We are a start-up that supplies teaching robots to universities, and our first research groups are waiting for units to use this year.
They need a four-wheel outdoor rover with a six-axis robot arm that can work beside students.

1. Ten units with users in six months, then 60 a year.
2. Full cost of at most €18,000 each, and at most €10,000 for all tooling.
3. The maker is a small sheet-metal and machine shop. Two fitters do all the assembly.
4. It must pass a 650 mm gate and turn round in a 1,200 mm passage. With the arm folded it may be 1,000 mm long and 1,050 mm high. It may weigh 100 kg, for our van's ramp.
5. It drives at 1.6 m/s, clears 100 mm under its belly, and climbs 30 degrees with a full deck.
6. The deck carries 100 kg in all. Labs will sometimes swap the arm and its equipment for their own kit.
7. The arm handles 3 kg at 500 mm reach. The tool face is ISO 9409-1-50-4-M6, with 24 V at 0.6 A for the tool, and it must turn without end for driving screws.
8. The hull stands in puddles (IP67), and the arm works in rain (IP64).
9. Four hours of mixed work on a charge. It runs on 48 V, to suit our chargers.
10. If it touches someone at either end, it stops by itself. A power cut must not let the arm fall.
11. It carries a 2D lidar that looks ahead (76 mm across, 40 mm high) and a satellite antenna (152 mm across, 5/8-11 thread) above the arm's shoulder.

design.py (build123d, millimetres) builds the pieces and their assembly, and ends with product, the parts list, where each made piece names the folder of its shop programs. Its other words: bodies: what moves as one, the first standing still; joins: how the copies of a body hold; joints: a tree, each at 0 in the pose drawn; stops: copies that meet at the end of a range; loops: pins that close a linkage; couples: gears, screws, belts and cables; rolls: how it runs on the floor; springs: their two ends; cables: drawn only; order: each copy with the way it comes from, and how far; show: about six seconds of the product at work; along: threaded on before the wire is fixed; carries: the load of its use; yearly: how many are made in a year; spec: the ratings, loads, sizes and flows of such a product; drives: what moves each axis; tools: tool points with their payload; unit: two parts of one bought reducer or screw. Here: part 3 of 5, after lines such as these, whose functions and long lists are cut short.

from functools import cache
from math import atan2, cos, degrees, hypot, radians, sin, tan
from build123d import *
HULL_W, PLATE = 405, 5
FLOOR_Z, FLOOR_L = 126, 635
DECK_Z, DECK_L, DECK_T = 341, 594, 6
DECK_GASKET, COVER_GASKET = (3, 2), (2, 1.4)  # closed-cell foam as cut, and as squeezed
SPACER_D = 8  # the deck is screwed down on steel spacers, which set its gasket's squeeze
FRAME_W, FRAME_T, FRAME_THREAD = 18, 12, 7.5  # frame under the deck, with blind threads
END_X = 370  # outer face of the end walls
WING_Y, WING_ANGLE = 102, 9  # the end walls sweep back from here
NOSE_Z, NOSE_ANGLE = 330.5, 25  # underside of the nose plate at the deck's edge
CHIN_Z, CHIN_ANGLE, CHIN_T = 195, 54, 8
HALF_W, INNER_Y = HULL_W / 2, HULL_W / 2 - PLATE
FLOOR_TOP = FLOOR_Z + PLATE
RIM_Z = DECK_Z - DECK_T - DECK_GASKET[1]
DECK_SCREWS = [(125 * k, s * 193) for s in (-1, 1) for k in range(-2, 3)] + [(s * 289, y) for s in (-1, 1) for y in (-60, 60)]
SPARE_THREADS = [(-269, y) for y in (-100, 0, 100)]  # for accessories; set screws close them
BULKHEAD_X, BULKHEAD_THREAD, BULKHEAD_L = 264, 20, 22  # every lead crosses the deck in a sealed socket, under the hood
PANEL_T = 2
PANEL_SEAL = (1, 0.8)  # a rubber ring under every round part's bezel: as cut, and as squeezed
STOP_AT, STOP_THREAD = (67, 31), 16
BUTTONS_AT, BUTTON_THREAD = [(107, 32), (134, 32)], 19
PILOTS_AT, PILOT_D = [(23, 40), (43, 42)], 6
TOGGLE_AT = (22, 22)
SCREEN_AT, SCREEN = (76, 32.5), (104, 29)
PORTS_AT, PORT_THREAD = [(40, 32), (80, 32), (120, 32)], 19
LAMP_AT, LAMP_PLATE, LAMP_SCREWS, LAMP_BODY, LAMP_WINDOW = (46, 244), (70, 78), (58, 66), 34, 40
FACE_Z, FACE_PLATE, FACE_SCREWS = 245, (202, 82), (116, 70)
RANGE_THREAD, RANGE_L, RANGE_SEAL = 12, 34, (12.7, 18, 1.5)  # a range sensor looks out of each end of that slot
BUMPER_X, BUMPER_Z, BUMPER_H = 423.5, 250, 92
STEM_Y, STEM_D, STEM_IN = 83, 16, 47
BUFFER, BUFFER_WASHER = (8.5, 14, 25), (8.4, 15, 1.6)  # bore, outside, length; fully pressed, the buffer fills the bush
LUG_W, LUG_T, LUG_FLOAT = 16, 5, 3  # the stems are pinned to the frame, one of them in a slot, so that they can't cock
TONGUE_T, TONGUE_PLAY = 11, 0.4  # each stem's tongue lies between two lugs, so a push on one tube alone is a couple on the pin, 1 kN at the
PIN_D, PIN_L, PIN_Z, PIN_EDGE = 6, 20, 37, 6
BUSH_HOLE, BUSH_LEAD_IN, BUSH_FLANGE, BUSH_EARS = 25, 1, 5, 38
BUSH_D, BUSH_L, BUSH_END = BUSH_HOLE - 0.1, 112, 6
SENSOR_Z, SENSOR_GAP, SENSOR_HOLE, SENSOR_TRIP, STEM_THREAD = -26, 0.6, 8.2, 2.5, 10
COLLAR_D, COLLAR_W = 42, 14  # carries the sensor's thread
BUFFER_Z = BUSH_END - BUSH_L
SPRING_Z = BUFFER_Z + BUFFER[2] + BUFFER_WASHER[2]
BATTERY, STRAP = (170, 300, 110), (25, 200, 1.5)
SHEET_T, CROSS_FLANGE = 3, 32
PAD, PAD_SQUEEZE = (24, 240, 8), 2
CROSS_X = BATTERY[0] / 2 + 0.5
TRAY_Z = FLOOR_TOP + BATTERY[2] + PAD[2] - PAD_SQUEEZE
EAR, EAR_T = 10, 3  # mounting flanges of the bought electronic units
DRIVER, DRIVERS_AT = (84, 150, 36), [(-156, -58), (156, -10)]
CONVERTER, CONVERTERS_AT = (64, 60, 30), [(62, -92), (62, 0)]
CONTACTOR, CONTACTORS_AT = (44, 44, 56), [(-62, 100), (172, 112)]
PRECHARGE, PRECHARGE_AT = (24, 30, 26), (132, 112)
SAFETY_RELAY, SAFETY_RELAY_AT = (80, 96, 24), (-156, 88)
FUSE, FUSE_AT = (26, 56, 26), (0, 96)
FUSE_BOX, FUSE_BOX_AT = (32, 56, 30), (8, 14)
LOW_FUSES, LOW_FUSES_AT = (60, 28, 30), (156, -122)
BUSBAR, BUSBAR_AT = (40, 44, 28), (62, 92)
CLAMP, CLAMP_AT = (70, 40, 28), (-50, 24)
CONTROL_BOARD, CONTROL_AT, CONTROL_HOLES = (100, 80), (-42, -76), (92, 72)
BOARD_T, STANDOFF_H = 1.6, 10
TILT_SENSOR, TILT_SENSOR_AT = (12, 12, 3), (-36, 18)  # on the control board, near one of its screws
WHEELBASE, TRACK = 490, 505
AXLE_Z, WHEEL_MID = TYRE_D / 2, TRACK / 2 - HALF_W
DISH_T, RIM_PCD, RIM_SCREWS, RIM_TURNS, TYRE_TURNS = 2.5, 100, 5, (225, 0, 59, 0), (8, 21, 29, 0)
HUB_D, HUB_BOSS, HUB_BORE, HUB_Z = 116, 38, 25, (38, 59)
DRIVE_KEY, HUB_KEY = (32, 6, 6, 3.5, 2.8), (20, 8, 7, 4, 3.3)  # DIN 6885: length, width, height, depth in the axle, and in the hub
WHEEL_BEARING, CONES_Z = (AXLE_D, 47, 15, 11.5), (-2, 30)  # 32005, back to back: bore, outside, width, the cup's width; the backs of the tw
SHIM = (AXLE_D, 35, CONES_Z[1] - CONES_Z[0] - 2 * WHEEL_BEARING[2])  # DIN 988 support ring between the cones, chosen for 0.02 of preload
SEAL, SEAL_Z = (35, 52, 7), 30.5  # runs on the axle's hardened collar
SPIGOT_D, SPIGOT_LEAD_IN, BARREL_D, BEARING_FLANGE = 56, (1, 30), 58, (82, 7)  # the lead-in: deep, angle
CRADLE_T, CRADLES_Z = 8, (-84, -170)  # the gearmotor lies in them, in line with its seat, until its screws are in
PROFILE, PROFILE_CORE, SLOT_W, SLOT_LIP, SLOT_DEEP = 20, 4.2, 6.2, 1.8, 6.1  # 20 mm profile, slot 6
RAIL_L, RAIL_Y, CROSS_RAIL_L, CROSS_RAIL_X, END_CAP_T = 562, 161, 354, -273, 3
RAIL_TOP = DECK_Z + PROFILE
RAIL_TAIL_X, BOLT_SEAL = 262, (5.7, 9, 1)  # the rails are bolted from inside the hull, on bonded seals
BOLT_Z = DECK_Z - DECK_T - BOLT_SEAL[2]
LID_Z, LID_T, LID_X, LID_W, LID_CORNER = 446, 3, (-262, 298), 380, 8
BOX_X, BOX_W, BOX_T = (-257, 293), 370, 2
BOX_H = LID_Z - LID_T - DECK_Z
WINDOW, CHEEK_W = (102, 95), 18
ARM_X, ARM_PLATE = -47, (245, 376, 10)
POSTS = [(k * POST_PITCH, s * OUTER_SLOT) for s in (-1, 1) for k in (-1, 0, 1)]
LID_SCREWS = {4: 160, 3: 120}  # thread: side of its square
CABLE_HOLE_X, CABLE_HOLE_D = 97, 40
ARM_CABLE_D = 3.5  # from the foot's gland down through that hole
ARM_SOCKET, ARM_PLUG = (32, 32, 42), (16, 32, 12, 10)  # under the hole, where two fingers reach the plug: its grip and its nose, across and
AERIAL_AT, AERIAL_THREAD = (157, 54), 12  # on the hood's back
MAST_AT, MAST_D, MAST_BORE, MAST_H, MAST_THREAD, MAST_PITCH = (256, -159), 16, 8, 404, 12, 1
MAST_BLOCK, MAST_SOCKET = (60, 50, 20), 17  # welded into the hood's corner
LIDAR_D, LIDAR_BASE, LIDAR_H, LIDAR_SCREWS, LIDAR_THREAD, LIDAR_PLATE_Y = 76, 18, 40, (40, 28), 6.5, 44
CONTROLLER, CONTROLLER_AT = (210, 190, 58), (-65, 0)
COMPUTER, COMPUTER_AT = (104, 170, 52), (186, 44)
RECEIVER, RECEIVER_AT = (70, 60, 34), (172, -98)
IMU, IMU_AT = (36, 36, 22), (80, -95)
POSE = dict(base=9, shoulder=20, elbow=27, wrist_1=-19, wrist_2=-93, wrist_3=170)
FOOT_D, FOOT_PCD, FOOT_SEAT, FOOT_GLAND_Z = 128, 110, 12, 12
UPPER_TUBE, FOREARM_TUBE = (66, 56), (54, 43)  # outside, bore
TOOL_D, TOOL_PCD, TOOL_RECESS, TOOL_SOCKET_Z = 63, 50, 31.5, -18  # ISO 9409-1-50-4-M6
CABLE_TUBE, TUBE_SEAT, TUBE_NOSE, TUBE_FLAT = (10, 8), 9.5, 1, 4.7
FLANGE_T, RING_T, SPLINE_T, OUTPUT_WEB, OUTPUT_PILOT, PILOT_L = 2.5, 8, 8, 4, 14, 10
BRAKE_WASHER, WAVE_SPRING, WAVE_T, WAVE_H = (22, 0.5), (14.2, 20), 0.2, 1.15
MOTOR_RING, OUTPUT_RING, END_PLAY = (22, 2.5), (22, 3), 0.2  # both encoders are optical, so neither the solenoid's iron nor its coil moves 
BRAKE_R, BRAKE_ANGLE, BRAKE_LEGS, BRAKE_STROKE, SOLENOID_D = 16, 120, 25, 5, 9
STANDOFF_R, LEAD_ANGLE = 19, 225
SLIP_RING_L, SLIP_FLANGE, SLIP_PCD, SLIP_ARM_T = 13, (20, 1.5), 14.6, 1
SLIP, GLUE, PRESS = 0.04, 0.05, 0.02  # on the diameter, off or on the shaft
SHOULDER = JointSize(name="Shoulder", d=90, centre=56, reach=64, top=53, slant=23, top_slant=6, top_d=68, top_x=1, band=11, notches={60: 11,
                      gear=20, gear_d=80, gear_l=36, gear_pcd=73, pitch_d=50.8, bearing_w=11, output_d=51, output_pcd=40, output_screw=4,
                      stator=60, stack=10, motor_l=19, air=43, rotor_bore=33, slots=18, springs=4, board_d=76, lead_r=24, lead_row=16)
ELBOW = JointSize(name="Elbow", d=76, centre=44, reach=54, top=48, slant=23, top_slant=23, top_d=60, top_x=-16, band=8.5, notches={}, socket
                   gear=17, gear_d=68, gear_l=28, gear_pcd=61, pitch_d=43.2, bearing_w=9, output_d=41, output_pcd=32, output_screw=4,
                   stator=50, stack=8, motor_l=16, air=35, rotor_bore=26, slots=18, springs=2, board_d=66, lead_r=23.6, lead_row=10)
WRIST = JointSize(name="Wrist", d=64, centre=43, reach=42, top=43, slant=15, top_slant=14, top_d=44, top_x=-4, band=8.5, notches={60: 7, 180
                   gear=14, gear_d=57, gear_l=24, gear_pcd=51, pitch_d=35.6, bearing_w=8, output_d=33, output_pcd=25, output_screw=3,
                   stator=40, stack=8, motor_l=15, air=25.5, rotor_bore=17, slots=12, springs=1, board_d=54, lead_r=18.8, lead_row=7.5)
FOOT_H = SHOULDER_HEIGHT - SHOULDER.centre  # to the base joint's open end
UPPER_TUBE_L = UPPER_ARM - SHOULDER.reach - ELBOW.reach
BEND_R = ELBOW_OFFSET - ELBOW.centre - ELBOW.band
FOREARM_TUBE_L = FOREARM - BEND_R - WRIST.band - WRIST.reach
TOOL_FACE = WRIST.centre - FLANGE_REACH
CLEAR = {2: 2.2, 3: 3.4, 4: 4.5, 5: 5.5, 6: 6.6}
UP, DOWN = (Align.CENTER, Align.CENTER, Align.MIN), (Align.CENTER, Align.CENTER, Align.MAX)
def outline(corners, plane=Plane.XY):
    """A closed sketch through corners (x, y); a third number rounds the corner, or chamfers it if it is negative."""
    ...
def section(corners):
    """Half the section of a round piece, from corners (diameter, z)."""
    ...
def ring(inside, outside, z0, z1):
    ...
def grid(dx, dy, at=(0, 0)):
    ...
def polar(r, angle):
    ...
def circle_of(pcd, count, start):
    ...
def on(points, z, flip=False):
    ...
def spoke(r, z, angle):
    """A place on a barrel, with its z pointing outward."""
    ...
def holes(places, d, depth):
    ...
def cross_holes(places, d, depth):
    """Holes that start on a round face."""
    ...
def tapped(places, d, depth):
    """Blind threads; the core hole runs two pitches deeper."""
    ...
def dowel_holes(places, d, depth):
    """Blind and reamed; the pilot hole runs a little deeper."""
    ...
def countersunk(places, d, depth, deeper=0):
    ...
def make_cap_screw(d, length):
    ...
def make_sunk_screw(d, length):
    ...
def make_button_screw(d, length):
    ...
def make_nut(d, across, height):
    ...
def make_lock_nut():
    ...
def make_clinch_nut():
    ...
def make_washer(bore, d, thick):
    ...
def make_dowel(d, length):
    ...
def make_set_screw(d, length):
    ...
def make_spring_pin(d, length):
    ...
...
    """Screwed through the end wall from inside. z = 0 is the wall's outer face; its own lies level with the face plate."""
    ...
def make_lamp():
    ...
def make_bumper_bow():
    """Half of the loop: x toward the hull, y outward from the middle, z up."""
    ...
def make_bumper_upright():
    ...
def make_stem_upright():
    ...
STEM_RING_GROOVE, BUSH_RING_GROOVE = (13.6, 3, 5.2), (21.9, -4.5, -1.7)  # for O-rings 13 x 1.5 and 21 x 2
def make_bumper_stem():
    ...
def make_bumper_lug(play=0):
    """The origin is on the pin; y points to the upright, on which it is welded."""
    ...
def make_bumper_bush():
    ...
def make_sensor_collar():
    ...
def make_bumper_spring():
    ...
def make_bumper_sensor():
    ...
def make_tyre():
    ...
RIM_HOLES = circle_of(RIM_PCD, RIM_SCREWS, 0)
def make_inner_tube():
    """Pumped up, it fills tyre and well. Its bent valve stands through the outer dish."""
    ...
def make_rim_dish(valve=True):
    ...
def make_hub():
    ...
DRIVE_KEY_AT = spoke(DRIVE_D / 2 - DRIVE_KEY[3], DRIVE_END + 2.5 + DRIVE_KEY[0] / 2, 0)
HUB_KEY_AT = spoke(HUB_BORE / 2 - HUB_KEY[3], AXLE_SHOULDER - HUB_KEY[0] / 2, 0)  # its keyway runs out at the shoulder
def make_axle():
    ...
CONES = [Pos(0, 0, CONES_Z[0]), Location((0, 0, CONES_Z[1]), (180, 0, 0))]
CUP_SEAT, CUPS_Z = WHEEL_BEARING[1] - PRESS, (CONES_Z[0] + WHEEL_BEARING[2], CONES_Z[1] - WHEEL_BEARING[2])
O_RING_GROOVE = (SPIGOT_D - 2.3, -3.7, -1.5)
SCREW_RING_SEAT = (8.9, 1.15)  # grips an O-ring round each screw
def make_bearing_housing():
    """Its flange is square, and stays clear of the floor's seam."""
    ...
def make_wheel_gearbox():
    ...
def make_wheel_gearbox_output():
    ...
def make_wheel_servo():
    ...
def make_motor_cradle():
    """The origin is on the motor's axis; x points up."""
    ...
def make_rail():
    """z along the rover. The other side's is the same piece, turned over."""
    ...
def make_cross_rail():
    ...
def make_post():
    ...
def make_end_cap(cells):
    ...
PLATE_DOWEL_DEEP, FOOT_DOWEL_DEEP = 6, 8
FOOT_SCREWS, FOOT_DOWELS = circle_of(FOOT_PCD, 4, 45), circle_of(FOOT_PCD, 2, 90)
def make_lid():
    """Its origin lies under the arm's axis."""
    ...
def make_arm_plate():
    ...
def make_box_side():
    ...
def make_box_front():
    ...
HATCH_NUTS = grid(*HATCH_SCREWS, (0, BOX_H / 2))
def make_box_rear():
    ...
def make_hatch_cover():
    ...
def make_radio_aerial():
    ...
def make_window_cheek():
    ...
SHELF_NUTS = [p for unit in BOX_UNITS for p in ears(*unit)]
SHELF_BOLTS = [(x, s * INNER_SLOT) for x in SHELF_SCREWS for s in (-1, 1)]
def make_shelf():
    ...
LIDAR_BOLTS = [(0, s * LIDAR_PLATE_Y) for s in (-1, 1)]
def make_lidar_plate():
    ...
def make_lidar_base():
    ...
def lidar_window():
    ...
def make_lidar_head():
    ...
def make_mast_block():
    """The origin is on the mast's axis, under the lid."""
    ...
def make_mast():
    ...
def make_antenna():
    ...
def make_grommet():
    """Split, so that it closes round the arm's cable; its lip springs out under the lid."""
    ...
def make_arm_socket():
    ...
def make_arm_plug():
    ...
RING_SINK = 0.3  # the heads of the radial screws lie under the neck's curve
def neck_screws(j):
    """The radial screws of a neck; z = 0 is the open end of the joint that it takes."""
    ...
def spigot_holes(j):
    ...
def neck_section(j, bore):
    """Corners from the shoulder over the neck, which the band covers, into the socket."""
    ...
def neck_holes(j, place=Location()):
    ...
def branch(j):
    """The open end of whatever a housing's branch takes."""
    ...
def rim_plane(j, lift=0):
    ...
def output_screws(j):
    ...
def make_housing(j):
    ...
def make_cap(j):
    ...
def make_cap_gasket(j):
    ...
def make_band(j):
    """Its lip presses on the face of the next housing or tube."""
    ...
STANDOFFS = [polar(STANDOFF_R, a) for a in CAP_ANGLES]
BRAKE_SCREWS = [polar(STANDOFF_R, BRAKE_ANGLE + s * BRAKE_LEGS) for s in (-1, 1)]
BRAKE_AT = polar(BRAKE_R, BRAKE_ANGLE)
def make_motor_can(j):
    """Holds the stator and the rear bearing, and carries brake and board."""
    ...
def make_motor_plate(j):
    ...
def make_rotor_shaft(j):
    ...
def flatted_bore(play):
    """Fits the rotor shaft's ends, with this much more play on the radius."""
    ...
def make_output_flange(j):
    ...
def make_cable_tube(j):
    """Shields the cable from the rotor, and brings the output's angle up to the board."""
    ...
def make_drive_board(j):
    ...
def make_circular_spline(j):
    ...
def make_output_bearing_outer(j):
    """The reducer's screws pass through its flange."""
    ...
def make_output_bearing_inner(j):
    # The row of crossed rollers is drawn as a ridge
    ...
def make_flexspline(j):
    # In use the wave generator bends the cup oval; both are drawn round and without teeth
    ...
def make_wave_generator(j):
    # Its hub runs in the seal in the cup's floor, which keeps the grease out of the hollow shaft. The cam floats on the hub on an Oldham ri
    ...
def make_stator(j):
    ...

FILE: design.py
@cache
def make_windings(j):
    """One of the two rings of end windings."""
    tall = (j.motor_l - j.stack) / 2
    with BuildPart() as coils:
        revolve(section([(max(j.air + 2.6, 30), 0), (j.stator - 3.2, 0), (j.stator - 3.2, tall, -1), (max(j.air + 2.6, 30), tall, -1)]), Axis.Z)
    return coils.part


@cache
def make_rotor(j):
    with BuildPart() as rotor:
        revolve(ring(j.rotor_bore, j.air - 1, j.stack_z - 2, j.stack_z + j.stack + 2), Axis.Z)
    return rotor.part


@cache
def make_solenoid():
    """z = 0 is the top of the motor can. It stands on two legs over the brake star."""
    with BuildPart() as solenoid:
        with BuildSketch(Plane.XY.offset(3.5)):
            for leg in BRAKE_SCREWS:
                SlotCenterPoint([(a + b) / 2 for a, b in zip(leg, BRAKE_AT)], leg, 4.8)
            with Locations(BRAKE_AT):
                Circle(3)
        extrude(amount=1.5)
        with Locations(*BRAKE_SCREWS):
            Cylinder(2.2, 3.5, align=UP)
        with Locations((*BRAKE_AT, 5)):
            Cylinder(2.8, 4, align=UP)
        with Locations((*BRAKE_AT, 9)):
            Cylinder(SOLENOID_D / 2, 15, align=UP)
        holes(on(BRAKE_SCREWS, 5), CLEAR[2], 5)
        holes(on([BRAKE_AT], 22), 3.1, 19)
        holes(on([BRAKE_AT], 22), 5.1, 7 + BRAKE_STROKE)
    return solenoid.part


@cache
def make_brake_pin():
    """Drawn lifted, as it is while the arm has power; the solenoid's spring drops it between the arms of the star."""
    with BuildPart() as pin:
        revolve(section([(0, 3.5), (3, 3.5, -0.4), (3, 15), (5, 15), (5, 22), (0, 22)]), Axis.Z)
    return pin.part


@cache
def make_brake_spring():
    """A wave washer at its working height, 0.55 under its free one."""
    wave = lambda d: Edge.make_spline([(*polar(d / 2, a), WAVE_H * (1 + cos(radians(3 * a))) / 2) for a in range(0, 360, 10)], periodic=True)
    with BuildPart() as spring:
        extrude(Face.make_surface_from_curves(*map(wave, WAVE_SPRING)), WAVE_T, dir=(0, 0, 1))
    return spring.part


@cache
def make_motor_ring():
    """A steel disc with a mirror code track on its upper face; the flat drives it, and the brake's springs press it against the snap ring."""
    with BuildPart() as disc:
        with BuildSketch():
            Circle(MOTOR_RING[0] / 2)
            add(flatted_bore(0), mode=Mode.SUBTRACT)
        extrude(amount=MOTOR_RING[1])
    return disc.part


RING_SCREW = spoke(OUTPUT_RING[0] / 2, OUTPUT_RING[1] / 2, 180)
SLIP_SCREWS = circle_of(SLIP_PCD, 2, 90)


@cache
def make_output_ring():
    """A steel disc with absolute mirror code tracks on its lower face. In wrist 3 its two threads take the slip ring's flange."""
    with BuildPart() as disc:
        revolve(ring(CABLE_TUBE[0] + SLIP, OUTPUT_RING[0], 0, OUTPUT_RING[1]), Axis.Z)
        cross_holes([RING_SCREW], 2, OUTPUT_RING[0] / 2)
        holes(on(SLIP_SCREWS, OUTPUT_RING[1]), 2, OUTPUT_RING[1])
    return disc.part


@cache
def make_slip_ring():
    """The capsule slides into the last joint's cable tube, and draws out again with its lead and plug; z = 0 is the tube's top."""
    (flange, thick), d = SLIP_FLANGE, CABLE_TUBE[1] - 0.1
    with BuildPart() as capsule:
        revolve(section([(0, -SLIP_RING_L), (d, -SLIP_RING_L, -0.3), (d, 0), (flange, 0), (flange, thick), (4.1, thick), (4.1, -8), (5.1, -8), (5.1, -10.2), (0, -10.2)]), Axis.Z)
        countersunk(on(SLIP_SCREWS, thick), 2, thick)
    return capsule.part


@cache
def make_slip_ring_rotor():
    """With the arm that one of the board's screws holds."""
    foot, end = WRIST.board_z + BOARD_T - WRIST.tube_top, -STANDOFF_R - 2
    over, knee, top = SLIP_FLANGE[1] + 0.5, -OUTPUT_RING[0] / 2 - 1, SLIP_FLANGE[1] + 2
    arm = [(0, over), (knee, over), (knee, foot), (end, foot), (end, foot + SLIP_ARM_T), (knee - SLIP_ARM_T, foot + SLIP_ARM_T), (knee - SLIP_ARM_T, over + SLIP_ARM_T), (0, over + SLIP_ARM_T)]
    with BuildPart() as rotor:
        revolve(section([(0, -10.1), (5, -10.1), (5, -8.1), (4, -8.1), (4, top), (0, top)]), Axis.Z)
        extrude(outline(arm, Plane.XZ), 1.9, both=True)
        holes([(-STANDOFF_R, 0, foot + SLIP_ARM_T)], CLEAR[2], SLIP_ARM_T)
    return rotor.part


# ---------------------------------------------------------------- Links
FOOT_BORE, FOOT_COUNTERBORE, FOOT_GLAND_DEEP = 88, 11, 8
FOOT_RING, FOOT_GROOVE = (93, 2.5), (93, 99.6, 1.9)  # an O-ring seals the foot on the lid, which is unbroken inside it; the groove: inside, outside, deep
FOOT_NOTCHES, FOOT_NOTCH_D, FOOT_NOTCH_Z = circle_of(FOOT_PCD + 9, 4, 45), 6, 24 - FOOT_H
FOOT_SECTION = [(FOOT_BORE, -FOOT_H, -1), (FOOT_D, -FOOT_H, -0.5), (FOOT_D, 17 - FOOT_H, 25), (SHOULDER.d + 3, 73 - FOOT_H, 30), (SHOULDER.d + 3, -SHOULDER.band, -1),
                *neck_section(SHOULDER, 70), (70, -20), (FOOT_BORE, -48)]


def make_foot():
    """z = 0 is the base joint's open end."""
    with BuildPart() as foot:
        revolve(section(FOOT_SECTION), Axis.Z)
        revolve(ring(*FOOT_GROOVE[:2], -FOOT_H, FOOT_GROOVE[2] - FOOT_H), Axis.Z, mode=Mode.SUBTRACT)
        neck_holes(SHOULDER)
        holes(on(FOOT_SCREWS, FOOT_SEAT - FOOT_H, True), FOOT_COUNTERBORE, FOOT_H - 20)
        holes(on(FOOT_NOTCHES, FOOT_NOTCH_Z, True), FOOT_NOTCH_D, 40)  # takes the feather edge off each counterbore
        holes(on(FOOT_SCREWS, -FOOT_H, True), CLEAR[6], FOOT_SEAT)
        dowel_holes(on(FOOT_DOWELS, -FOOT_H, True), 5, FOOT_DOWEL_DEEP)
        cross_holes([spoke(FOOT_D / 2, FOOT_GLAND_Z - FOOT_H, 0)], 10, FOOT_GLAND_DEEP)
        cross_holes([spoke(FOOT_D / 2, FOOT_GLAND_Z - FOOT_H, 0)], 9, 22)
    return foot.part


def tube_section(first, second, tube, length):
    """z = 0 is the open end at the first neck, z = length that at the second."""
    def end(j):
        collar = j.d - 1
        step, slope = (collar + tube[0]) / 2, (collar - tube[0]) / 5
        return [(tube[1], -j.band, -0.5), (j.socket - SLIP, -j.band, -0.4), (j.socket - SLIP, 0), (collar, 0, -0.3), (collar, 2), (step, 2 + slope), (step, 4 + slope), (tube[0], 4 + 2 * slope)]
    return end(first) + [(d, length - z, *edge) for d, z, *edge in end(second)[::-1]]


def far_end(length):
    return Location((0, 0, length), (180, 0, 0))


def link_tube(first, second, tube, length):
    with BuildPart() as link:
        revolve(section(tube_section(first, second, tube, length)), Axis.Z)
        for j, place in ((first, Location()), (second, far_end(length))):
            cross_holes([place * p for p in spigot_holes(j)], j.screw, (j.socket - tube[1]) / 2 + 0.3)
    return link.part


UPPER_LINK, FOREARM_LINK = (SHOULDER, ELBOW, UPPER_TUBE, UPPER_TUBE_L), (WRIST, WRIST, FOREARM_TUBE, FOREARM_TUBE_L)


def make_upper_arm_tube():
    return link_tube(*UPPER_LINK)


def make_forearm_tube():
    return link_tube(*FOREARM_LINK)


BEND_ENDS = ((ELBOW, Pos(0, 0, BEND_R + ELBOW.band)), (WRIST, Location(Plane((BEND_R + WRIST.band, 0, 0), x_dir=(0, 0, 1), z_dir=(1, 0, 0)))))
BEND_OUTSIDE = (ELBOW.r, 37, 35.5, 34, 33, 32.5, WRIST.r)  # radius of the section at each 15 degrees of the bend
BEND_INSIDE = (ELBOW.socket / 2 - 2, 31, 31, 30, 28.5, 26.5, WRIST.socket / 2 - 2)


def bend_body(radii):
    """The origin is where the elbow's axis, z, meets the forearm's, x."""
    with BuildPart() as body:
        for k, r in enumerate(radii):
            c, s = polar(1, 90 * k / (len(radii) - 1))
            with BuildSketch(Plane((BEND_R * (1 - c), 0, BEND_R * (1 - s)), x_dir=(c, 0, s), z_dir=(s, 0, -c))):
                Circle(r)
        loft()
    return body.part


def make_elbow_bend():
    with BuildPart() as bend:
        add(bend_body(BEND_OUTSIDE))
        add(bend_body(BEND_INSIDE), mode=Mode.SUBTRACT)
        for j, place in BEND_ENDS:
            with Locations(place):
                add(revolve(section(neck_section(j, 0)[:-1]), Axis.Z, mode=Mode.PRIVATE))
            neck_holes(j, place)
    return bend.part


TOOL_ROOM, TOOL_THREAD = 42, 8
TOOL_PLUG = (6, 16)  # on the socket's back: across, so that it passes the cable tube, and how far in it ends
TOOL_SCREWS, TOOL_DOWEL = circle_of(TOOL_PCD, 4, 45), [(0, TOOL_PCD / 2)]
TOOL_SECTION = [(0, TOOL_FACE + 6), (TOOL_RECESS, TOOL_FACE + 6), (TOOL_RECESS, TOOL_FACE, -0.5), (TOOL_D, TOOL_FACE, -1), (TOOL_D, -WRIST.band), *neck_section(WRIST, TOOL_ROOM), (TOOL_ROOM, -26), (0, -26)]


def make_tool_flange():
    with BuildPart() as flange:
        revolve(section(TOOL_SECTION), Axis.Z)
        neck_holes(WRIST)
        tapped(on(TOOL_SCREWS, TOOL_FACE, True), 6, TOOL_THREAD)
        dowel_holes(on(TOOL_DOWEL, TOOL_FACE, True), 6, 6)
        cross_holes([spoke(TOOL_D / 2, TOOL_SOCKET_Z, 0)], 8, 11.5)
    return flange.part


def make_tool_socket():
    with BuildPart() as socket:
        revolve(section([(0, -TOOL_PLUG[1]), (TOOL_PLUG[0], -TOOL_PLUG[1]), (TOOL_PLUG[0], -9), (8, -9), (8, 0), (10, 0), (10, 2.5, -0.5), (5.5, 2.5), (5.5, -3), (0, -3)]), Axis.Z)
    return socket.part


# ================================================================ Places
def facing(origin, x, z):
    return Location(Plane(origin, x_dir=x, z_dir=z))


def within(frames, places):
    return [frame * place for frame in frames for place in places]


def leaning(angle):
    """Outward normal of a plate at the front that slopes by this angle."""
    return -sin(radians(angle)), 0, cos(radians(angle))


ENDS = [Rot(0, 0, 0), Rot(0, 0, 180)]  # front and rear; also left and right
WALLS = within(ENDS, [facing((-END_X, 0, 0), (0, 1, 0), (1, 0, 0))])
FACES = within(ENDS, [facing((-END_X, 0, 0), (0, -1, 0), (-1, 0, 0))])  # the same, z outward
NOSES = within(ENDS, [facing((-DECK_L / 2, 0, NOSE_Z), (0, 1, 0), leaning(NOSE_ANGLE))])
CHINS = within(ENDS, [facing((-END_X, 0, CHIN_Z), (0, 1, 0), leaning(180 - CHIN_ANGLE)) * Pos(0, 0, -CHIN_T)])
SIDES = within(ENDS, [facing((0, -INNER_Y, 0), (1, 0, 0), (0, -1, 0))])
PANELS = within(NOSES, [Pos(0, 0, PLATE + COVER_GASKET[1] + PANEL_T)])  # their upper face
LAMP_SEATS = within(WALLS, [WING * Location((*LAMP_AT, 0), (0, 180, 0))]) + within(FACES, [Pos(WING_Y, 0, -2 * PLATE) * Rot(0, WING_ANGLE, 0) * Pos(*LAMP_AT, 2 * PLATE)])
LAMPS = within(LAMP_SEATS, [Pos(0, 0, COVER_GASKET[1])])
CROSS_MEMBERS = within(ENDS, [facing((-CROSS_X, 0, FLOOR_TOP), (0, -1, 0), (-1, 0, 0))])
RANGE_SENSORS = within(FACES, on(RANGE_HOLES, 0))
BUSHES = within(FACES, [Location((*p, 0), (0, 0, 180 * (p[0] > 0))) for p in STEMS])
BUMPERS = within(ENDS, [Pos(-BUMPER_X, 0, BUMPER_Z)])
BUMPER_NAMES, STEM_NAMES = ["front bumper", "rear bumper"], ["front pinned stem", "front floating stem", "rear pinned stem", "rear floating stem"]
STEM_JOINTS = [joint for name in BUMPER_NAMES for joint in (name, f"{name} far end")]
PIN_AT = Pos(0, 0, PIN_Z) * Rot(90, 0, 0)  # on a bush
LUGS_AT = [PIN_AT * Pos(0, 0, side * (TONGUE_T + TONGUE_PLAY + LUG_T) / 2 - LUG_T / 2) for side in (-1, 1)]
WHEEL_NAMES = ["front left wheel", "front right wheel", "rear left wheel", "rear right wheel"]
WHEELS = [facing((x, side * HALF_W, z), (0, 0, 1), (0, side, 0)) for x, z in AXLES for side in (-1, 1)]
HUBS = [wheel * Rot(0, 0, turn) for wheel, turn in zip(WHEELS, RIM_TURNS)]
TYRES = [facing((x, side * TRACK / 2, z), (0, 0, 1), (0, -1, 0)) for x, z in AXLES for side in (-1, 1)]
TRAY_TOP, SHELF_TOP, LID_UNDER = TRAY_Z + SHEET_T, RAIL_TOP + SHEET_T, LID_Z - LID_T
RAILS = [Location((0, side * RAIL_Y, DECK_Z + PROFILE / 2)) * facing((0, 0, 0), (0, side, 0), (1, 0, 0)) for side in (1, -1)]
CROSS_RAIL = facing((CROSS_RAIL_X, 0, RAIL_TOP + PROFILE / 2), (1, 0, 0), (0, 1, 0))
LIDAR = Pos(CROSS_RAIL_X, 0, RAIL_TOP + PROFILE + SHEET_T)
LIDAR_HEAD = LIDAR * Rot(0, 0, 22)
LID = Pos(ARM_X, 0, LID_UNDER)
MAST = Pos(*MAST_AT, LID_Z)
BOX_REAR = facing((BOX_X[1] - BOX_T, 0, DECK_Z), (0, 1, 0), (1, 0, 0))


def on_panel(end, side, points, z=0):
    return [PANELS[end] * Pos(side * x, y, z) for x, y in points]


PORTS = on_panel(1, -1, PORTS_AT) + on_panel(1, 1, PORTS_AT)
UNDER_PANEL = Location((0, 0, -PANEL_T), (180, 0, 0))


class ArmJoint:
    """case: the housing's place; output: the place of what it turns. Each belongs to a link."""

    def __init__(self, name, size, case, case_link, output, output_link, span):
        vars(self).update(name=name, size=size, case=case, case_link=case_link, output=output, output_link=output_link, span=span)


FOOT = Pos(ARM_X, 0, LID_Z + FOOT_H)
BASE_CASE = FOOT * Rot(0, 0, 90 + POSE["base"])
SHOULDER_OUT = BASE_CASE * branch(SHOULDER)
SHOULDER_CASE = SHOULDER_OUT * Rot(0, 0, -90 - POSE["shoulder"])
UPPER = SHOULDER_CASE * branch(SHOULDER)
ELBOW_CASE = UPPER * far_end(UPPER_TUBE_L) * branch(ELBOW).inverse()
ELBOW_OUT = ELBOW_CASE * Rot(0, 0, 180 - POSE["elbow"])
BEND = ELBOW_OUT * BEND_ENDS[0][1].inverse()
FORE = BEND * BEND_ENDS[1][1]
WRIST_1_CASE = FORE * far_end(FOREARM_TUBE_L) * Rot(0, 0, 180) * branch(WRIST).inverse()
WRIST_1_OUT = WRIST_1_CASE * Rot(0, 0, POSE["wrist_1"])
WRIST_2_CASE = WRIST_1_OUT * branch(WRIST).inverse()

WRIST_2_OUT = WRIST_2_CASE * Rot(0, 0, POSE["wrist_2"])
WRIST_3_CASE = WRIST_2_OUT * branch(WRIST).inverse()
TOOL = WRIST_3_CASE * Rot(0, 0, POSE["wrist_3"])


def about(zero, reach=360):
    """A range of plus and minus reach about the controller's zero, counted from the pose as drawn."""
    return [-reach - zero, reach - zero]


JOINTS = [ArmJoint("base", SHOULDER, BASE_CASE, "shoulder", FOOT, "hull", about(POSE["base"])),
          ArmJoint("shoulder", SHOULDER, SHOULDER_CASE, "upper arm", SHOULDER_OUT, "shoulder", about(-POSE["shoulder"])),
          ArmJoint("elbow", ELBOW, ELBOW_CASE, "upper arm", ELBOW_OUT, "forearm", about(-POSE["elbow"], 160)),  # the drive turns further, but its own links meet there
          ArmJoint("wrist 1", WRIST, WRIST_1_CASE, "forearm", WRIST_1_OUT, "wrist 1", about(POSE["wrist_1"])),
          ArmJoint("wrist 2", WRIST, WRIST_2_CASE, "wrist 1", WRIST_2_OUT, "wrist 2", about(POSE["wrist_2"])),
          ArmJoint("wrist 3", WRIST, WRIST_3_CASE, "wrist 2", TOOL, "tool", None)]
# Every neck with its radial screws and band: those of the six joints, then the four tube ends
NECKS = [(a.size, a.output, a.output_link) for a in JOINTS]
NECKS += [(SHOULDER, UPPER, "upper arm"), (ELBOW, ELBOW_CASE * branch(ELBOW), "upper arm"), (WRIST, FORE, "forearm"), (WRIST, WRIST_1_CASE * branch(WRIST), "forearm")]


def cases(size):
    return [a.case for a in JOINTS if a.size is size]


def outputs(size):
    return [a.output for a in JOINTS if a.size is size]


def in_joints(places):
    """places(size), in each of the six housings."""
    return [a.case * p for a in JOINTS for p in places(a.size)]


def ring_screws(thread):
    return [frame * p * Pos(0, 0, -RING_SINK) for j, frame, _ in NECKS if j.screw == thread for p in neck_screws(j)]


def bearing_places(j):
    return [Pos(0, 0, j.front_bearing), Pos(0, 0, j.bulkhead)]


OUTPUT_RINGS = [a.output * Pos(0, 0, a.size.tube_top - OUTPUT_RING[1]) for a in JOINTS]
BOARD_SCREWS = in_joints(lambda j: on(STANDOFFS, j.board_z + BOARD_T))
BOARD_SCREWS[-2] *= Pos(0, 0, SLIP_ARM_T)  # holds the slip ring's arm too


def middle(groove):
    return Pos(0, 0, sum(groove[1:]) / 2)


def coil_places(j):
    return [Pos(0, 0, j.stack_z + j.stack), Location((0, 0, j.stack_z), (180, 0, 0))]


if __name__ == "__main__":
    assembly = Compound(children=[
        Pos(0, 0, FLOOR_Z) * make_floor(),  # Floor-1
        *[p * make_side_plate() for p in SIDES],  # Side plate
        *[p * Pos(0, 0, PLATE) * make_side_trim() for p in SIDES],  # Side trim
        *[p * make_end_wall() for p in WALLS],  # End wall
        *[p * make_chin_plate() for p in CHINS],  # Chin plate
        *[p * make_nose_plate() for p in NOSES],  # Nose plate
        *[p * make_cross_member() for p in CROSS_MEMBERS],  # Cross member
        *[p * make_clinch_nut() for p in on(TRAY_SCREWS, TRAY_Z - SHEET_T, True)],  # Tray nut
        Pos(0, 0, RIM_Z - FRAME_T) * make_deck_frame(),  # Deck frame-1
        Pos(0, 0, RIM_Z) * make_deck_gasket(),  # Deck gasket-1
        Pos(0, 0, DECK_Z - DECK_T) * make_deck(),  # Deck-1
        *[p * make_washer(4.3, SPACER_D, DECK_GASKET[1]) for p in on(DECK_SCREWS, RIM_Z)],  # Deck spacer
        *[p * make_sunk_screw(4, 14) for p in on(DECK_SCREWS, DECK_Z)],  # Deck screw
        *[p * make_set_screw(4, DECK_T) for p in on(SPARE_THREADS, DECK_Z)],  # Deck plug
        *[p * make_bulkhead(BULKHEAD_L, DECK_T + BULKHEAD_L) for p in on(DECK_SOCKETS, DECK_Z)],  # Deck socket
        *[p * make_bulkhead(BULKHEAD_L, DECK_T + BULKHEAD_L) for p in on(DECK_COUPLERS, DECK_Z)],  # Deck coupler
        *[p * make_bulkhead(12, DECK_T + 3) for p in on(DECK_VENT, DECK_Z)],  # Deck vent

        *[p * make_panel_gasket() for p in within(NOSES, [Pos(0, 0, PLATE), Location((0, 0, PLATE + COVER_GASKET[0]), (0, 180, 0))])],  # Panel gasket
        PANELS[0] * Pos(0, 0, -PANEL_T) * make_control_panel(),  # Control panel-1
        PANELS[0] * Pos(0, 0, -PANEL_T) * make_display_panel(),  # Display panel-1
        *[p * make_port_panel() for p in (PANELS[1] * Rot(0, 180, 0), PANELS[1] * Pos(0, 0, -PANEL_T))],  # Port panel
        *[p * make_button_screw(3, 8) for p in within(PANELS, on(NOSE_THREADS, 0))],  # Panel screw
        *[p * make_panel_part(STOP_THREAD, 27, 6, 30) for p in on_panel(0, -1, [STOP_AT])],  # Stop button
        *[p * make_stop_head() for p in on_panel(0, -1, [STOP_AT], 6)],  # Stop button head
        *[p * UNDER_PANEL * make_nut(STOP_THREAD, 19, 3) for p in on_panel(0, -1, [STOP_AT])],  # Stop button nut
        *[p * make_panel_part(BUTTON_THREAD, 22, 2, 24) for p in on_panel(0, -1, BUTTONS_AT)],  # Push button
        *[p * make_panel_part(PORT_THREAD, 23, 6, 24) for p in PORTS[:3]],  # Data socket
        PORTS[3] * make_panel_part(PORT_THREAD, 23, 6, 24),  # Charge socket-1
        PORTS[4] * make_panel_part(PORT_THREAD, 23, 6, 24),  # Power socket-1
        PORTS[5] * make_panel_part(BUTTON_THREAD, 22, 2, 24),  # Main switch-1
        *[p * UNDER_PANEL * make_nut(BUTTON_THREAD, 22, 3) for p in on_panel(0, -1, BUTTONS_AT) + PORTS],  # Panel nut
        *[p * make_panel_part(PILOT_D, 9, 4, 14) for p in on_panel(0, -1, PILOTS_AT)],  # Pilot lamp
        *[p * make_toggle() for p in on_panel(0, -1, [TOGGLE_AT])],  # Mode switch
        *[p * UNDER_PANEL * make_nut(PILOT_D, 10, 3) for p in on_panel(0, -1, [*PILOTS_AT, TOGGLE_AT])],  # Small panel nut
        *[p * make_display() for p in on_panel(0, 1, [SCREEN_AT])],  # Display
        *[p * make_display_cover() for p in on_panel(0, 1, [SCREEN_AT])],  # Display cover
        *[p * make_washer(STOP_THREAD, 26, PANEL_SEAL[0]) for p in on_panel(0, -1, [STOP_AT])],  # Stop button seal
        *[p * make_washer(BUTTON_THREAD, 22, PANEL_SEAL[0]) for p in on_panel(0, -1, BUTTONS_AT) + PORTS],  # Panel seal
        *[p * make_washer(PILOT_D, 9, PANEL_SEAL[0]) for p in on_panel(0, -1, [*PILOTS_AT, TOGGLE_AT])],  # Small panel seal
        *[p * make_lamp_gasket() for p in LAMP_SEATS],  # Lamp gasket
        *[p * make_lamp_plate() for p in LAMPS],  # Lamp plate
        *[p * Pos(0, 0, PANEL_T) * make_lamp() for p in LAMPS],  # Lamp
        *[p * make_button_screw(3, 8) for p in within(LAMPS, on(grid(*LAMP_SCREWS), PANEL_T))],  # Lamp screw
        *[p * Pos(0, FACE_Z, 0) * make_face_plate() for p in FACES],  # Face plate
        *[p * make_button_screw(3, 6) for p in within(FACES, on(WALL_THREADS[3], PANEL_T))],  # Face screw
        *[p * make_range_sensor() for p in RANGE_SENSORS],  # Range sensor
        *[p * Pos(0, 0, -PLATE - RANGE_SEAL[2]) * make_washer(*RANGE_SEAL) for p in RANGE_SENSORS],  # Range sensor seal

        *[p * make_bumper_bow() for p in within(BUMPERS, [Rot(0, 0, 0), Rot(180, 0, 0)])],  # Bumper bow
        *[p * make_bumper_upright() for p in BUMPERS],  # Bumper upright
        *[p * make_stem_upright() for p in within(BUMPERS, [Pos(0, side * STEM_Y, 0) for side in (-1, 1)])],  # Stem upright
        *[p * make_bumper_stem() for p in BUSHES],  # Bumper stem
        *[p * make_bumper_lug() for p in within(BUSHES[::2], LUGS_AT)],  # Bumper lug
        *[p * make_bumper_lug(LUG_FLOAT) for p in within(BUSHES[1::2], LUGS_AT)],  # Slotted lug
        *[p * PIN_AT * Pos(0, 0, -PIN_L / 2) * make_spring_pin(PIN_D, PIN_L) for p in BUSHES],  # Stem pin
        *[p * make_bumper_bush() for p in BUSHES],  # Bumper bush
        *[p * make_button_screw(4, 10) for p in within(BUSHES, on(BUSH_SCREWS, BUSH_FLANGE))],  # Bush screw
        *[p * Pos(0, 0, BUFFER_Z) * make_washer(*BUFFER) for p in BUSHES],  # Bumper buffer
        *[p * Pos(0, 0, BUFFER_Z + BUFFER[2]) * make_washer(*BUFFER_WASHER) for p in BUSHES],  # Buffer washer
        *[p * Pos(0, 0, SPRING_Z) * make_bumper_spring() for p in BUSHES],  # Bumper spring
        *[p * Pos(0, 0, -BUSH_L - 1) * make_washer(4.3, 12, 1) for p in BUSHES],  # Stem washer
        *[p * Location((0, 0, -BUSH_L - 1), (180, 0, 0)) * make_cap_screw(4, 8) for p in BUSHES],  # Stem screw
        *[p * middle(STEM_RING_GROOVE) * make_o_ring(13, 1.5) for p in BUSHES],  # Stem O-ring
        *[p * middle(BUSH_RING_GROOVE) * make_o_ring(21, 2) for p in BUSHES],  # Bush O-ring
        *[p * Pos(0, 0, SENSOR_Z) * make_sensor_collar() for p in BUSHES],  # Sensor collar
        *[p * spoke(BUSH_D / 2 + 8, SENSOR_Z, 180) * make_set_screw(4, 8) for p in BUSHES],  # Collar screw
        *[p * spoke(STEM_D / 2 + SENSOR_GAP, SENSOR_Z, 0) * make_bumper_sensor() for p in BUSHES],  # Bumper sensor
        *[p * spoke(COLLAR_D / 2, SENSOR_Z, 0) * make_nut(8, 13, 4) for p in BUSHES],  # Sensor nut

        Pos(0, 0, FLOOR_TOP) * make_battery(),  # Battery-1
        Pos(0, 0, FLOOR_TOP + BATTERY[2]) * make_battery_strap(),  # Battery strap-1
        *[Pos(x, 0, TRAY_Z - PAD[2]) * make_battery_pad() for x in (-28, 28)],  # Battery pad
        Pos(0, 0, TRAY_Z) * make_tray(),  # Tray-1
        *[p * make_cap_screw(4, 8) for p in on(TRAY_SCREWS, TRAY_TOP)],  # Tray screw
        *[p * make_unit(DRIVER, 7) for p in on(DRIVERS_AT, TRAY_TOP)],  # Wheel driver
        Pos(*CONVERTERS_AT[0], TRAY_TOP) * make_unit(CONVERTER, 5),  # Converter 24 V-1
        Pos(*CONVERTERS_AT[1], TRAY_TOP) * make_unit(CONVERTER, 5),  # Converter 12 V-1
        *[p * make_unit(CONTACTOR) for p in on(CONTACTORS_AT, TRAY_TOP)],  # Contactor
        Pos(*PRECHARGE_AT, TRAY_TOP) * make_unit(PRECHARGE),  # Precharge resistor-1
        Pos(*SAFETY_RELAY_AT, TRAY_TOP) * make_unit(SAFETY_RELAY),  # Safety relay-1
        Pos(*FUSE_AT, TRAY_TOP) * make_unit(FUSE),  # Fuse holder-1
        Pos(*FUSE_BOX_AT, TRAY_TOP) * make_unit(FUSE_BOX),  # Fuse box-1
        Pos(*LOW_FUSES_AT, TRAY_TOP) * make_unit(LOW_FUSES),  # Low voltage fuse box-1
        Pos(*BUSBAR_AT, TRAY_TOP) * make_unit(BUSBAR),  # Distribution block-1
        Pos(*CLAMP_AT, TRAY_TOP) * make_unit(CLAMP),  # Shunt regulator-1
        *[p * make_cap_screw(4, 8) for p in on(TRAY_NUTS, TRAY_TOP + EAR_T) + on(SHELF_NUTS, SHELF_TOP + EAR_T)],  # Unit screw
        *[p * make_clinch_nut() for p in on(TRAY_NUTS, TRAY_Z, True) + on(SHELF_NUTS, RAIL_TOP, True)],  # Clinch nut
        *[p * make_standoff(3, 5.5, 4) for p in on(TRAY_THREADS, TRAY_TOP)],  # Control standoff
        Pos(*CONTROL_AT, TRAY_TOP + STANDOFF_H) * make_control_board(),  # Control board-1
        Pos(CONTROL_AT[0] + TILT_SENSOR_AT[0], CONTROL_AT[1] + TILT_SENSOR_AT[1], TRAY_TOP + STANDOFF_H + BOARD_T) * make_tilt_sensor(),  # Tilt sensor-1
        *[p * make_cap_screw(3, 6) for p in on(TRAY_THREADS, TRAY_TOP + STANDOFF_H + BOARD_T)],  # Control screw

        *[p * make_wheel_servo() for p in WHEELS],  # Wheel servo
        *[p * make_wheel_gearbox() for p in WHEELS],  # Wheel gearbox
        *[p * make_wheel_gearbox_output() for p in HUBS],  # Wheel gearbox output
        *[p * make_motor_cradle() for p in within(WHEELS, [Pos(0, 0, z) for z in CRADLES_Z])],  # Motor cradle
        *[p * make_bearing_housing() for p in WHEELS],  # Bearing housing
        *[p * middle(O_RING_GROOVE) * make_o_ring(53, 1.5) for p in WHEELS],  # Housing O-ring
        *[p * make_o_ring(6, 1.5) for p in within(WHEELS, on(BEARING_SCREWS, SCREW_RING_SEAT[1] / 2))],  # Screw O-ring
        *[p * make_washer(*BOLT_SEAL) for p in within(WHEELS, on(BEARING_SCREWS, BEARING_FLANGE[1]))],  # Housing seal
        *[p * make_cap_screw(5, 20) for p in within(WHEELS, on(BEARING_SCREWS, BEARING_FLANGE[1] + BOLT_SEAL[2]))],  # Housing screw
        *[p * make_bearing_cup() for p in within(WHEELS, CONES)],  # Wheel bearing outer
        *[p * make_bearing_cone() for p in within(WHEELS, CONES)],  # Wheel bearing inner
        *[p * Pos(0, 0, CUPS_Z[0]) * make_washer(*SHIM) for p in HUBS],  # Bearing shim
        *[p * Location((0, 0, CONES_Z[0]), (180, 0, 0)) * make_bearing_nut() for p in HUBS],  # Bearing nut
        *[p * Pos(0, 0, SEAL_Z) * make_shaft_seal(*SEAL) for p in WHEELS],  # Axle seal
        *[p * make_axle() for p in HUBS],  # Axle
        *[p * DRIVE_KEY_AT * make_key(DRIVE_KEY) for p in HUBS],  # Drive key
        *[p * HUB_KEY_AT * make_key(HUB_KEY, True) for p in HUBS],  # Hub key
        *[p * make_hub() for p in HUBS],  # Hub
        *[p * Pos(0, 0, HUB_Z[1]) * make_washer(13, 30, 6) for p in HUBS],  # Axle washer
        *[p * Pos(0, 0, HUB_Z[1] + 6) * make_lock_nut() for p in HUBS],  # Axle nut
        *[p * Location((0, 0, WHEEL_MID), (180, 0, 0)) * make_rim_dish(False) for p in HUBS],  # Inner rim dish
        *[p * Pos(0, 0, WHEEL_MID) * make_rim_dish() for p in HUBS],  # Rim dish
        *[p * make_cap_screw(5, 12) for p in within(HUBS, on(RIM_HOLES, WHEEL_MID + DISH_T))],  # Rim screw
        *[p * Rot(0, 0, turn) * make_tyre() for p, turn in zip(TYRES, TYRE_TURNS)],  # Tyre
        *[p * Pos(0, 0, WHEEL_MID) * make_inner_tube() for p in HUBS],  # Inner tube

        *[p * make_rail() for p in RAILS],  # Rail
        *[p * Location((0, 0, -RAIL_L / 2), (180, 0, 0)) * make_end_cap(2) for p in RAILS],  # Rail cap
        CROSS_RAIL * make_cross_rail(),  # Cross rail-1
        *[CROSS_RAIL * Rot(turn, 0, 0) * Pos(0, 0, CROSS_RAIL_L / 2) * make_end_cap(1) for turn in (0, 180)],  # Cross rail cap
        *[p * make_post() for p in on(RAIL_BOLTS[:6], RAIL_TOP)],  # Post
        *[p * make_washer(*BOLT_SEAL) for p in on(RAIL_BOLTS, BOLT_Z)],  # Bolt seal
        *[p * make_cap_screw(5, 40) for p in on(RAIL_BOLTS[:6], BOLT_Z, True)],  # Post bolt
        *[p * make_cap_screw(5, 35) for p in on(RAIL_BOLTS[6:8], BOLT_Z, True)],  # Cross rail bolt
        *[p * make_cap_screw(5, 12) for p in on(RAIL_BOLTS[8:], BOLT_Z, True)],  # Rail bolt
        *[p * make_slot_nut() for p in on(RAIL_BOLTS[6:8], RAIL_TOP, True)],  # Slot nut
        *[p * Rot(0, 0, 90) * make_slot_nut() for p in on(RAIL_BOLTS[8:], DECK_Z, True) + on(SHELF_BOLTS, RAIL_TOP)],  # Slot nut
        *[LIDAR * p * make_slot_nut() for p in on(LIDAR_BOLTS, -SHEET_T)],  # Slot nut
        *[p * make_button_screw(5, 8) for p in on(SHELF_BOLTS, SHELF_TOP) + within([LIDAR], on(LIDAR_BOLTS, 0))],  # Slot screw
        LIDAR * Pos(0, 0, -SHEET_T) * make_lidar_plate(),  # Lidar plate-1
        LIDAR * make_lidar_base(),  # Lidar base-1
        LIDAR_HEAD * make_lidar_head(),  # Lidar head-1
        LIDAR_HEAD * lidar_window(),  # Lidar window-1
        *[LIDAR * p * make_cap_screw(3, 8) for p in on(grid(*LIDAR_SCREWS), -SHEET_T, True)],  # Lidar screw
        Pos(0, 0, RAIL_TOP) * make_shelf(),  # Shelf-1
        Pos(*CONTROLLER_AT, SHELF_TOP) * make_unit(CONTROLLER, 15),  # Arm controller-1
        Pos(*COMPUTER_AT, SHELF_TOP) * make_unit(COMPUTER, 9),  # Computer-1
        Pos(*RECEIVER_AT, SHELF_TOP) * make_unit(RECEIVER),  # Receiver-1
        Pos(*IMU_AT, SHELF_TOP) * make_unit(IMU),  # IMU-1
        Pos(CABLE_HOLE_X, 0, SHELF_TOP) * make_arm_socket(),  # Arm socket-1
        Pos(CABLE_HOLE_X, 0, SHELF_TOP + ARM_SOCKET[2]) * make_arm_plug(),  # Arm plug-1
        LID * make_lid(),  # Lid-1
        *[facing((0, y, DECK_Z), (1, 0, 0), (0, -1, 0)) * make_box_side() for y in (BOX_T - BOX_W / 2, BOX_W / 2)],  # Box side
        facing((BOX_X[0], 0, DECK_Z), (0, 1, 0), (1, 0, 0)) * make_box_front(),  # Box front-1
        BOX_REAR * make_box_rear(),  # Box rear-1
        BOX_REAR * Pos(0, BOX_H / 2, BOX_T) * make_hatch_cover(),  # Hatch cover-1
        *[BOX_REAR * p * make_clinch_nut() for p in on(HATCH_NUTS, 0, True)],  # Hatch nut
        *[BOX_REAR * p * make_button_screw(4, 8) for p in on(HATCH_NUTS, 2 * BOX_T)],  # Hatch screw
        BOX_REAR * Pos(*AERIAL_AT, BOX_T) * make_radio_aerial(),  # Radio aerial-1
        BOX_REAR * Location((*AERIAL_AT, 0), (180, 0, 0)) * make_nut(AERIAL_THREAD, 15, 3),  # Aerial nut-1
        *[facing((BOX_X[0] + BOX_T, y, DECK_Z), (1, 0, 0), (0, -1, 0)) * make_window_cheek() for y in (-WINDOW[0] / 2, WINDOW[0] / 2 + BOX_T)],  # Window cheek
        LID * Pos(0, 0, -ARM_PLATE[2]) * make_arm_plate(),  # Arm plate-1
        *[LID * p * make_sunk_screw(4, 10) for p in on(grid(LID_SCREWS[4], LID_SCREWS[4]), LID_T)],  # Lid screw
        *[LID * p * make_sunk_screw(3, 10) for p in on(grid(LID_SCREWS[3], LID_SCREWS[3]), LID_T)],  # Small lid screw
        *[LID * p * make_button_screw(5, 20) for p in on(POSTS, 0)],  # Post screw
        Pos(CABLE_HOLE_X, 0, LID_UNDER) * make_grommet(),  # Grommet-1
        MAST * Pos(0, 0, -LID_T) * make_mast_block(),  # Mast block-1
        MAST * make_mast(),  # Mast-1
        MAST * Location((0, 0, -LID_T - MAST_BLOCK[2]), (180, 0, 0)) * make_nut(MAST_THREAD, 18, 6),  # Mast nut-1
        MAST * Pos(0, 0, MAST_H) * make_antenna(),  # Antenna-1

        FOOT * make_foot(),  # Foot-1
        *[FOOT * p * make_cap_screw(6, 25) for p in on(FOOT_SCREWS, FOOT_SEAT - FOOT_H)],  # Foot screw
        *[LID * p * make_dowel(5, 16) for p in on(FOOT_DOWELS, -5.5)],  # Foot dowel
        FOOT * spoke(FOOT_D / 2, FOOT_GLAND_Z - FOOT_H, 0) * make_gland(10, 14, 24, ARM_CABLE_D),  # Foot gland-1
        FOOT * Pos(0, 0, FOOT_GROOVE[2] / 2 - FOOT_H) * make_o_ring(*FOOT_RING),  # Foot O-ring-1
        UPPER * make_upper_arm_tube(),  # Upper arm tube-1
        BEND * make_elbow_bend(),  # Elbow bend-1
        FORE * make_forearm_tube(),  # Forearm tube-1
        TOOL * make_tool_flange(),  # Tool flange-1
        TOOL * spoke(TOOL_D / 2, TOOL_SOCKET_Z, 0) * make_tool_socket(),  # Tool socket-1
        *[p * make_sunk_screw(4, 10) for p in ring_screws(4)],  # Large ring screw
        *[p * make_sunk_screw(3, 8) for p in ring_screws(3)],  # Ring screw
        NECKS[6][1] * make_band(SHOULDER),  # Shoulder collar band-1
        NECKS[7][1] * make_band(ELBOW),  # Elbow collar band-1
        *[frame * make_band(WRIST) for _, frame, _ in NECKS[8:]],  # Wrist collar band

        *[p * make_housing(SHOULDER) for p in cases(SHOULDER)],  # Shoulder housing
        *[p * make_cap(SHOULDER) for p in cases(SHOULDER)],  # Shoulder cap
        *[p * Location(rim_plane(SHOULDER)) * make_cap_gasket(SHOULDER) for p in cases(SHOULDER)],  # Shoulder cap gasket
        *[p * make_motor_can(SHOULDER) for p in cases(SHOULDER)],  # Shoulder motor can
        *[p * make_motor_plate(SHOULDER) for p in cases(SHOULDER)],  # Shoulder motor plate
        *[p * make_stator(SHOULDER) for p in cases(SHOULDER)],  # Shoulder stator

        *[p * make_windings(SHOULDER) for p in within(cases(SHOULDER), coil_places(SHOULDER))],  # Shoulder windings
        *[p * make_rotor(SHOULDER) for p in cases(SHOULDER)],  # Shoulder rotor
        *[p * make_rotor_shaft(SHOULDER) for p in cases(SHOULDER)],  # Shoulder rotor shaft
        *[p * make_wave_generator(SHOULDER) for p in cases(SHOULDER)],  # Shoulder wave generator
        *[p * make_circular_spline(SHOULDER) for p in cases(SHOULDER)],  # Shoulder circular spline
        *[p * make_flexspline(SHOULDER) for p in outputs(SHOULDER)],  # Shoulder flexspline
        *[p * make_output_bearing_outer(SHOULDER) for p in cases(SHOULDER)],  # Shoulder output bearing outer
        *[p * make_output_bearing_inner(SHOULDER) for p in outputs(SHOULDER)],  # Shoulder output bearing inner
        *[p * make_output_flange(SHOULDER) for p in outputs(SHOULDER)],  # Shoulder output flange
        *[p * make_cap_screw(SHOULDER.output_screw, 10) for p in within(outputs(SHOULDER), on(output_screws(SHOULDER), -OUTPUT_WEB, True))],  # Shoulder output screw
        *[p * make_cable_tube(SHOULDER) for p in outputs(SHOULDER)],  # Shoulder cable tube
        *[p * make_band(SHOULDER) for p in outputs(SHOULDER)],  # Shoulder band
        *[p * Pos(0, 0, SHOULDER.board_z) * make_drive_board(SHOULDER) for p in cases(SHOULDER)],  # Shoulder drive board

        *[p * make_housing(ELBOW) for p in cases(ELBOW)],  # Elbow housing
        *[p * make_cap(ELBOW) for p in cases(ELBOW)],  # Elbow cap
        *[p * Location(rim_plane(ELBOW)) * make_cap_gasket(ELBOW) for p in cases(ELBOW)],  # Elbow cap gasket
        *[p * make_motor_can(ELBOW) for p in cases(ELBOW)],  # Elbow motor can
        *[p * make_motor_plate(ELBOW) for p in cases(ELBOW)],  # Elbow motor plate
        *[p * make_stator(ELBOW) for p in cases(ELBOW)],  # Elbow stator
        *[p * make_windings(ELBOW) for p in within(cases(ELBOW), coil_places(ELBOW))],  # Elbow windings
        *[p * make_rotor(ELBOW) for p in cases(ELBOW)],  # Elbow rotor
        *[p * make_rotor_shaft(ELBOW) for p in cases(ELBOW)],  # Elbow rotor shaft
        *[p * make_wave_generator(ELBOW) for p in cases(ELBOW)],  # Elbow wave generator
        *[p * make_circular_spline(ELBOW) for p in cases(ELBOW)],  # Elbow circular spline
        *[p * make_flexspline(ELBOW) for p in outputs(ELBOW)],  # Elbow flexspline
        *[p * make_output_bearing_outer(ELBOW) for p in cases(ELBOW)],  # Elbow output bearing outer
        *[p * make_output_bearing_inner(ELBOW) for p in outputs(ELBOW)],  # Elbow output bearing inner
        *[p * make_output_flange(ELBOW) for p in outputs(ELBOW)],  # Elbow output flange
        *[p * make_cap_screw(ELBOW.output_screw, 10) for p in within(outputs(ELBOW), on(output_screws(ELBOW), -OUTPUT_WEB, True))],  # Elbow output screw
        *[p * make_cable_tube(ELBOW) for p in outputs(ELBOW)],  # Elbow cable tube
        *[p * make_band(ELBOW) for p in outputs(ELBOW)],  # Elbow band
        *[p * Pos(0, 0, ELBOW.board_z) * make_drive_board(ELBOW) for p in cases(ELBOW)],  # Elbow drive board

        *[p * make_housing(WRIST) for p in cases(WRIST)],  # Wrist housing
        *[p * make_cap(WRIST) for p in cases(WRIST)],  # Wrist cap
        *[p * Location(rim_plane(WRIST)) * make_cap_gasket(WRIST) for p in cases(WRIST)],  # Wrist cap gasket
        *[p * make_motor_can(WRIST) for p in cases(WRIST)],  # Wrist motor can
        *[p * make_motor_plate(WRIST) for p in cases(WRIST)],  # Wrist motor plate
        *[p * make_stator(WRIST) for p in cases(WRIST)],  # Wrist stator
        *[p * make_windings(WRIST) for p in within(cases(WRIST), coil_places(WRIST))],  # Wrist windings
        *[p * make_rotor(WRIST) for p in cases(WRIST)],  # Wrist rotor
        *[p * make_rotor_shaft(WRIST) for p in cases(WRIST)],  # Wrist rotor shaft
        *[p * make_wave_generator(WRIST) for p in cases(WRIST)],  # Wrist wave generator
        *[p * make_circular_spline(WRIST) for p in cases(WRIST)],  # Wrist circular spline
        *[p * make_flexspline(WRIST) for p in outputs(WRIST)],  # Wrist flexspline
        *[p * make_output_bearing_outer(WRIST) for p in cases(WRIST)],  # Wrist output bearing outer
        *[p * make_output_bearing_inner(WRIST) for p in outputs(WRIST)],  # Wrist output bearing inner
        *[p * make_output_flange(WRIST) for p in outputs(WRIST)],  # Wrist output flange
        *[p * make_cap_screw(WRIST.output_screw, 10) for p in within(outputs(WRIST), on(output_screws(WRIST), -OUTPUT_WEB, True))],  # Wrist output screw
        *[p * make_cable_tube(WRIST) for p in outputs(WRIST)],  # Wrist cable tube
        *[p * make_band(WRIST) for p in outputs(WRIST)],  # Wrist band
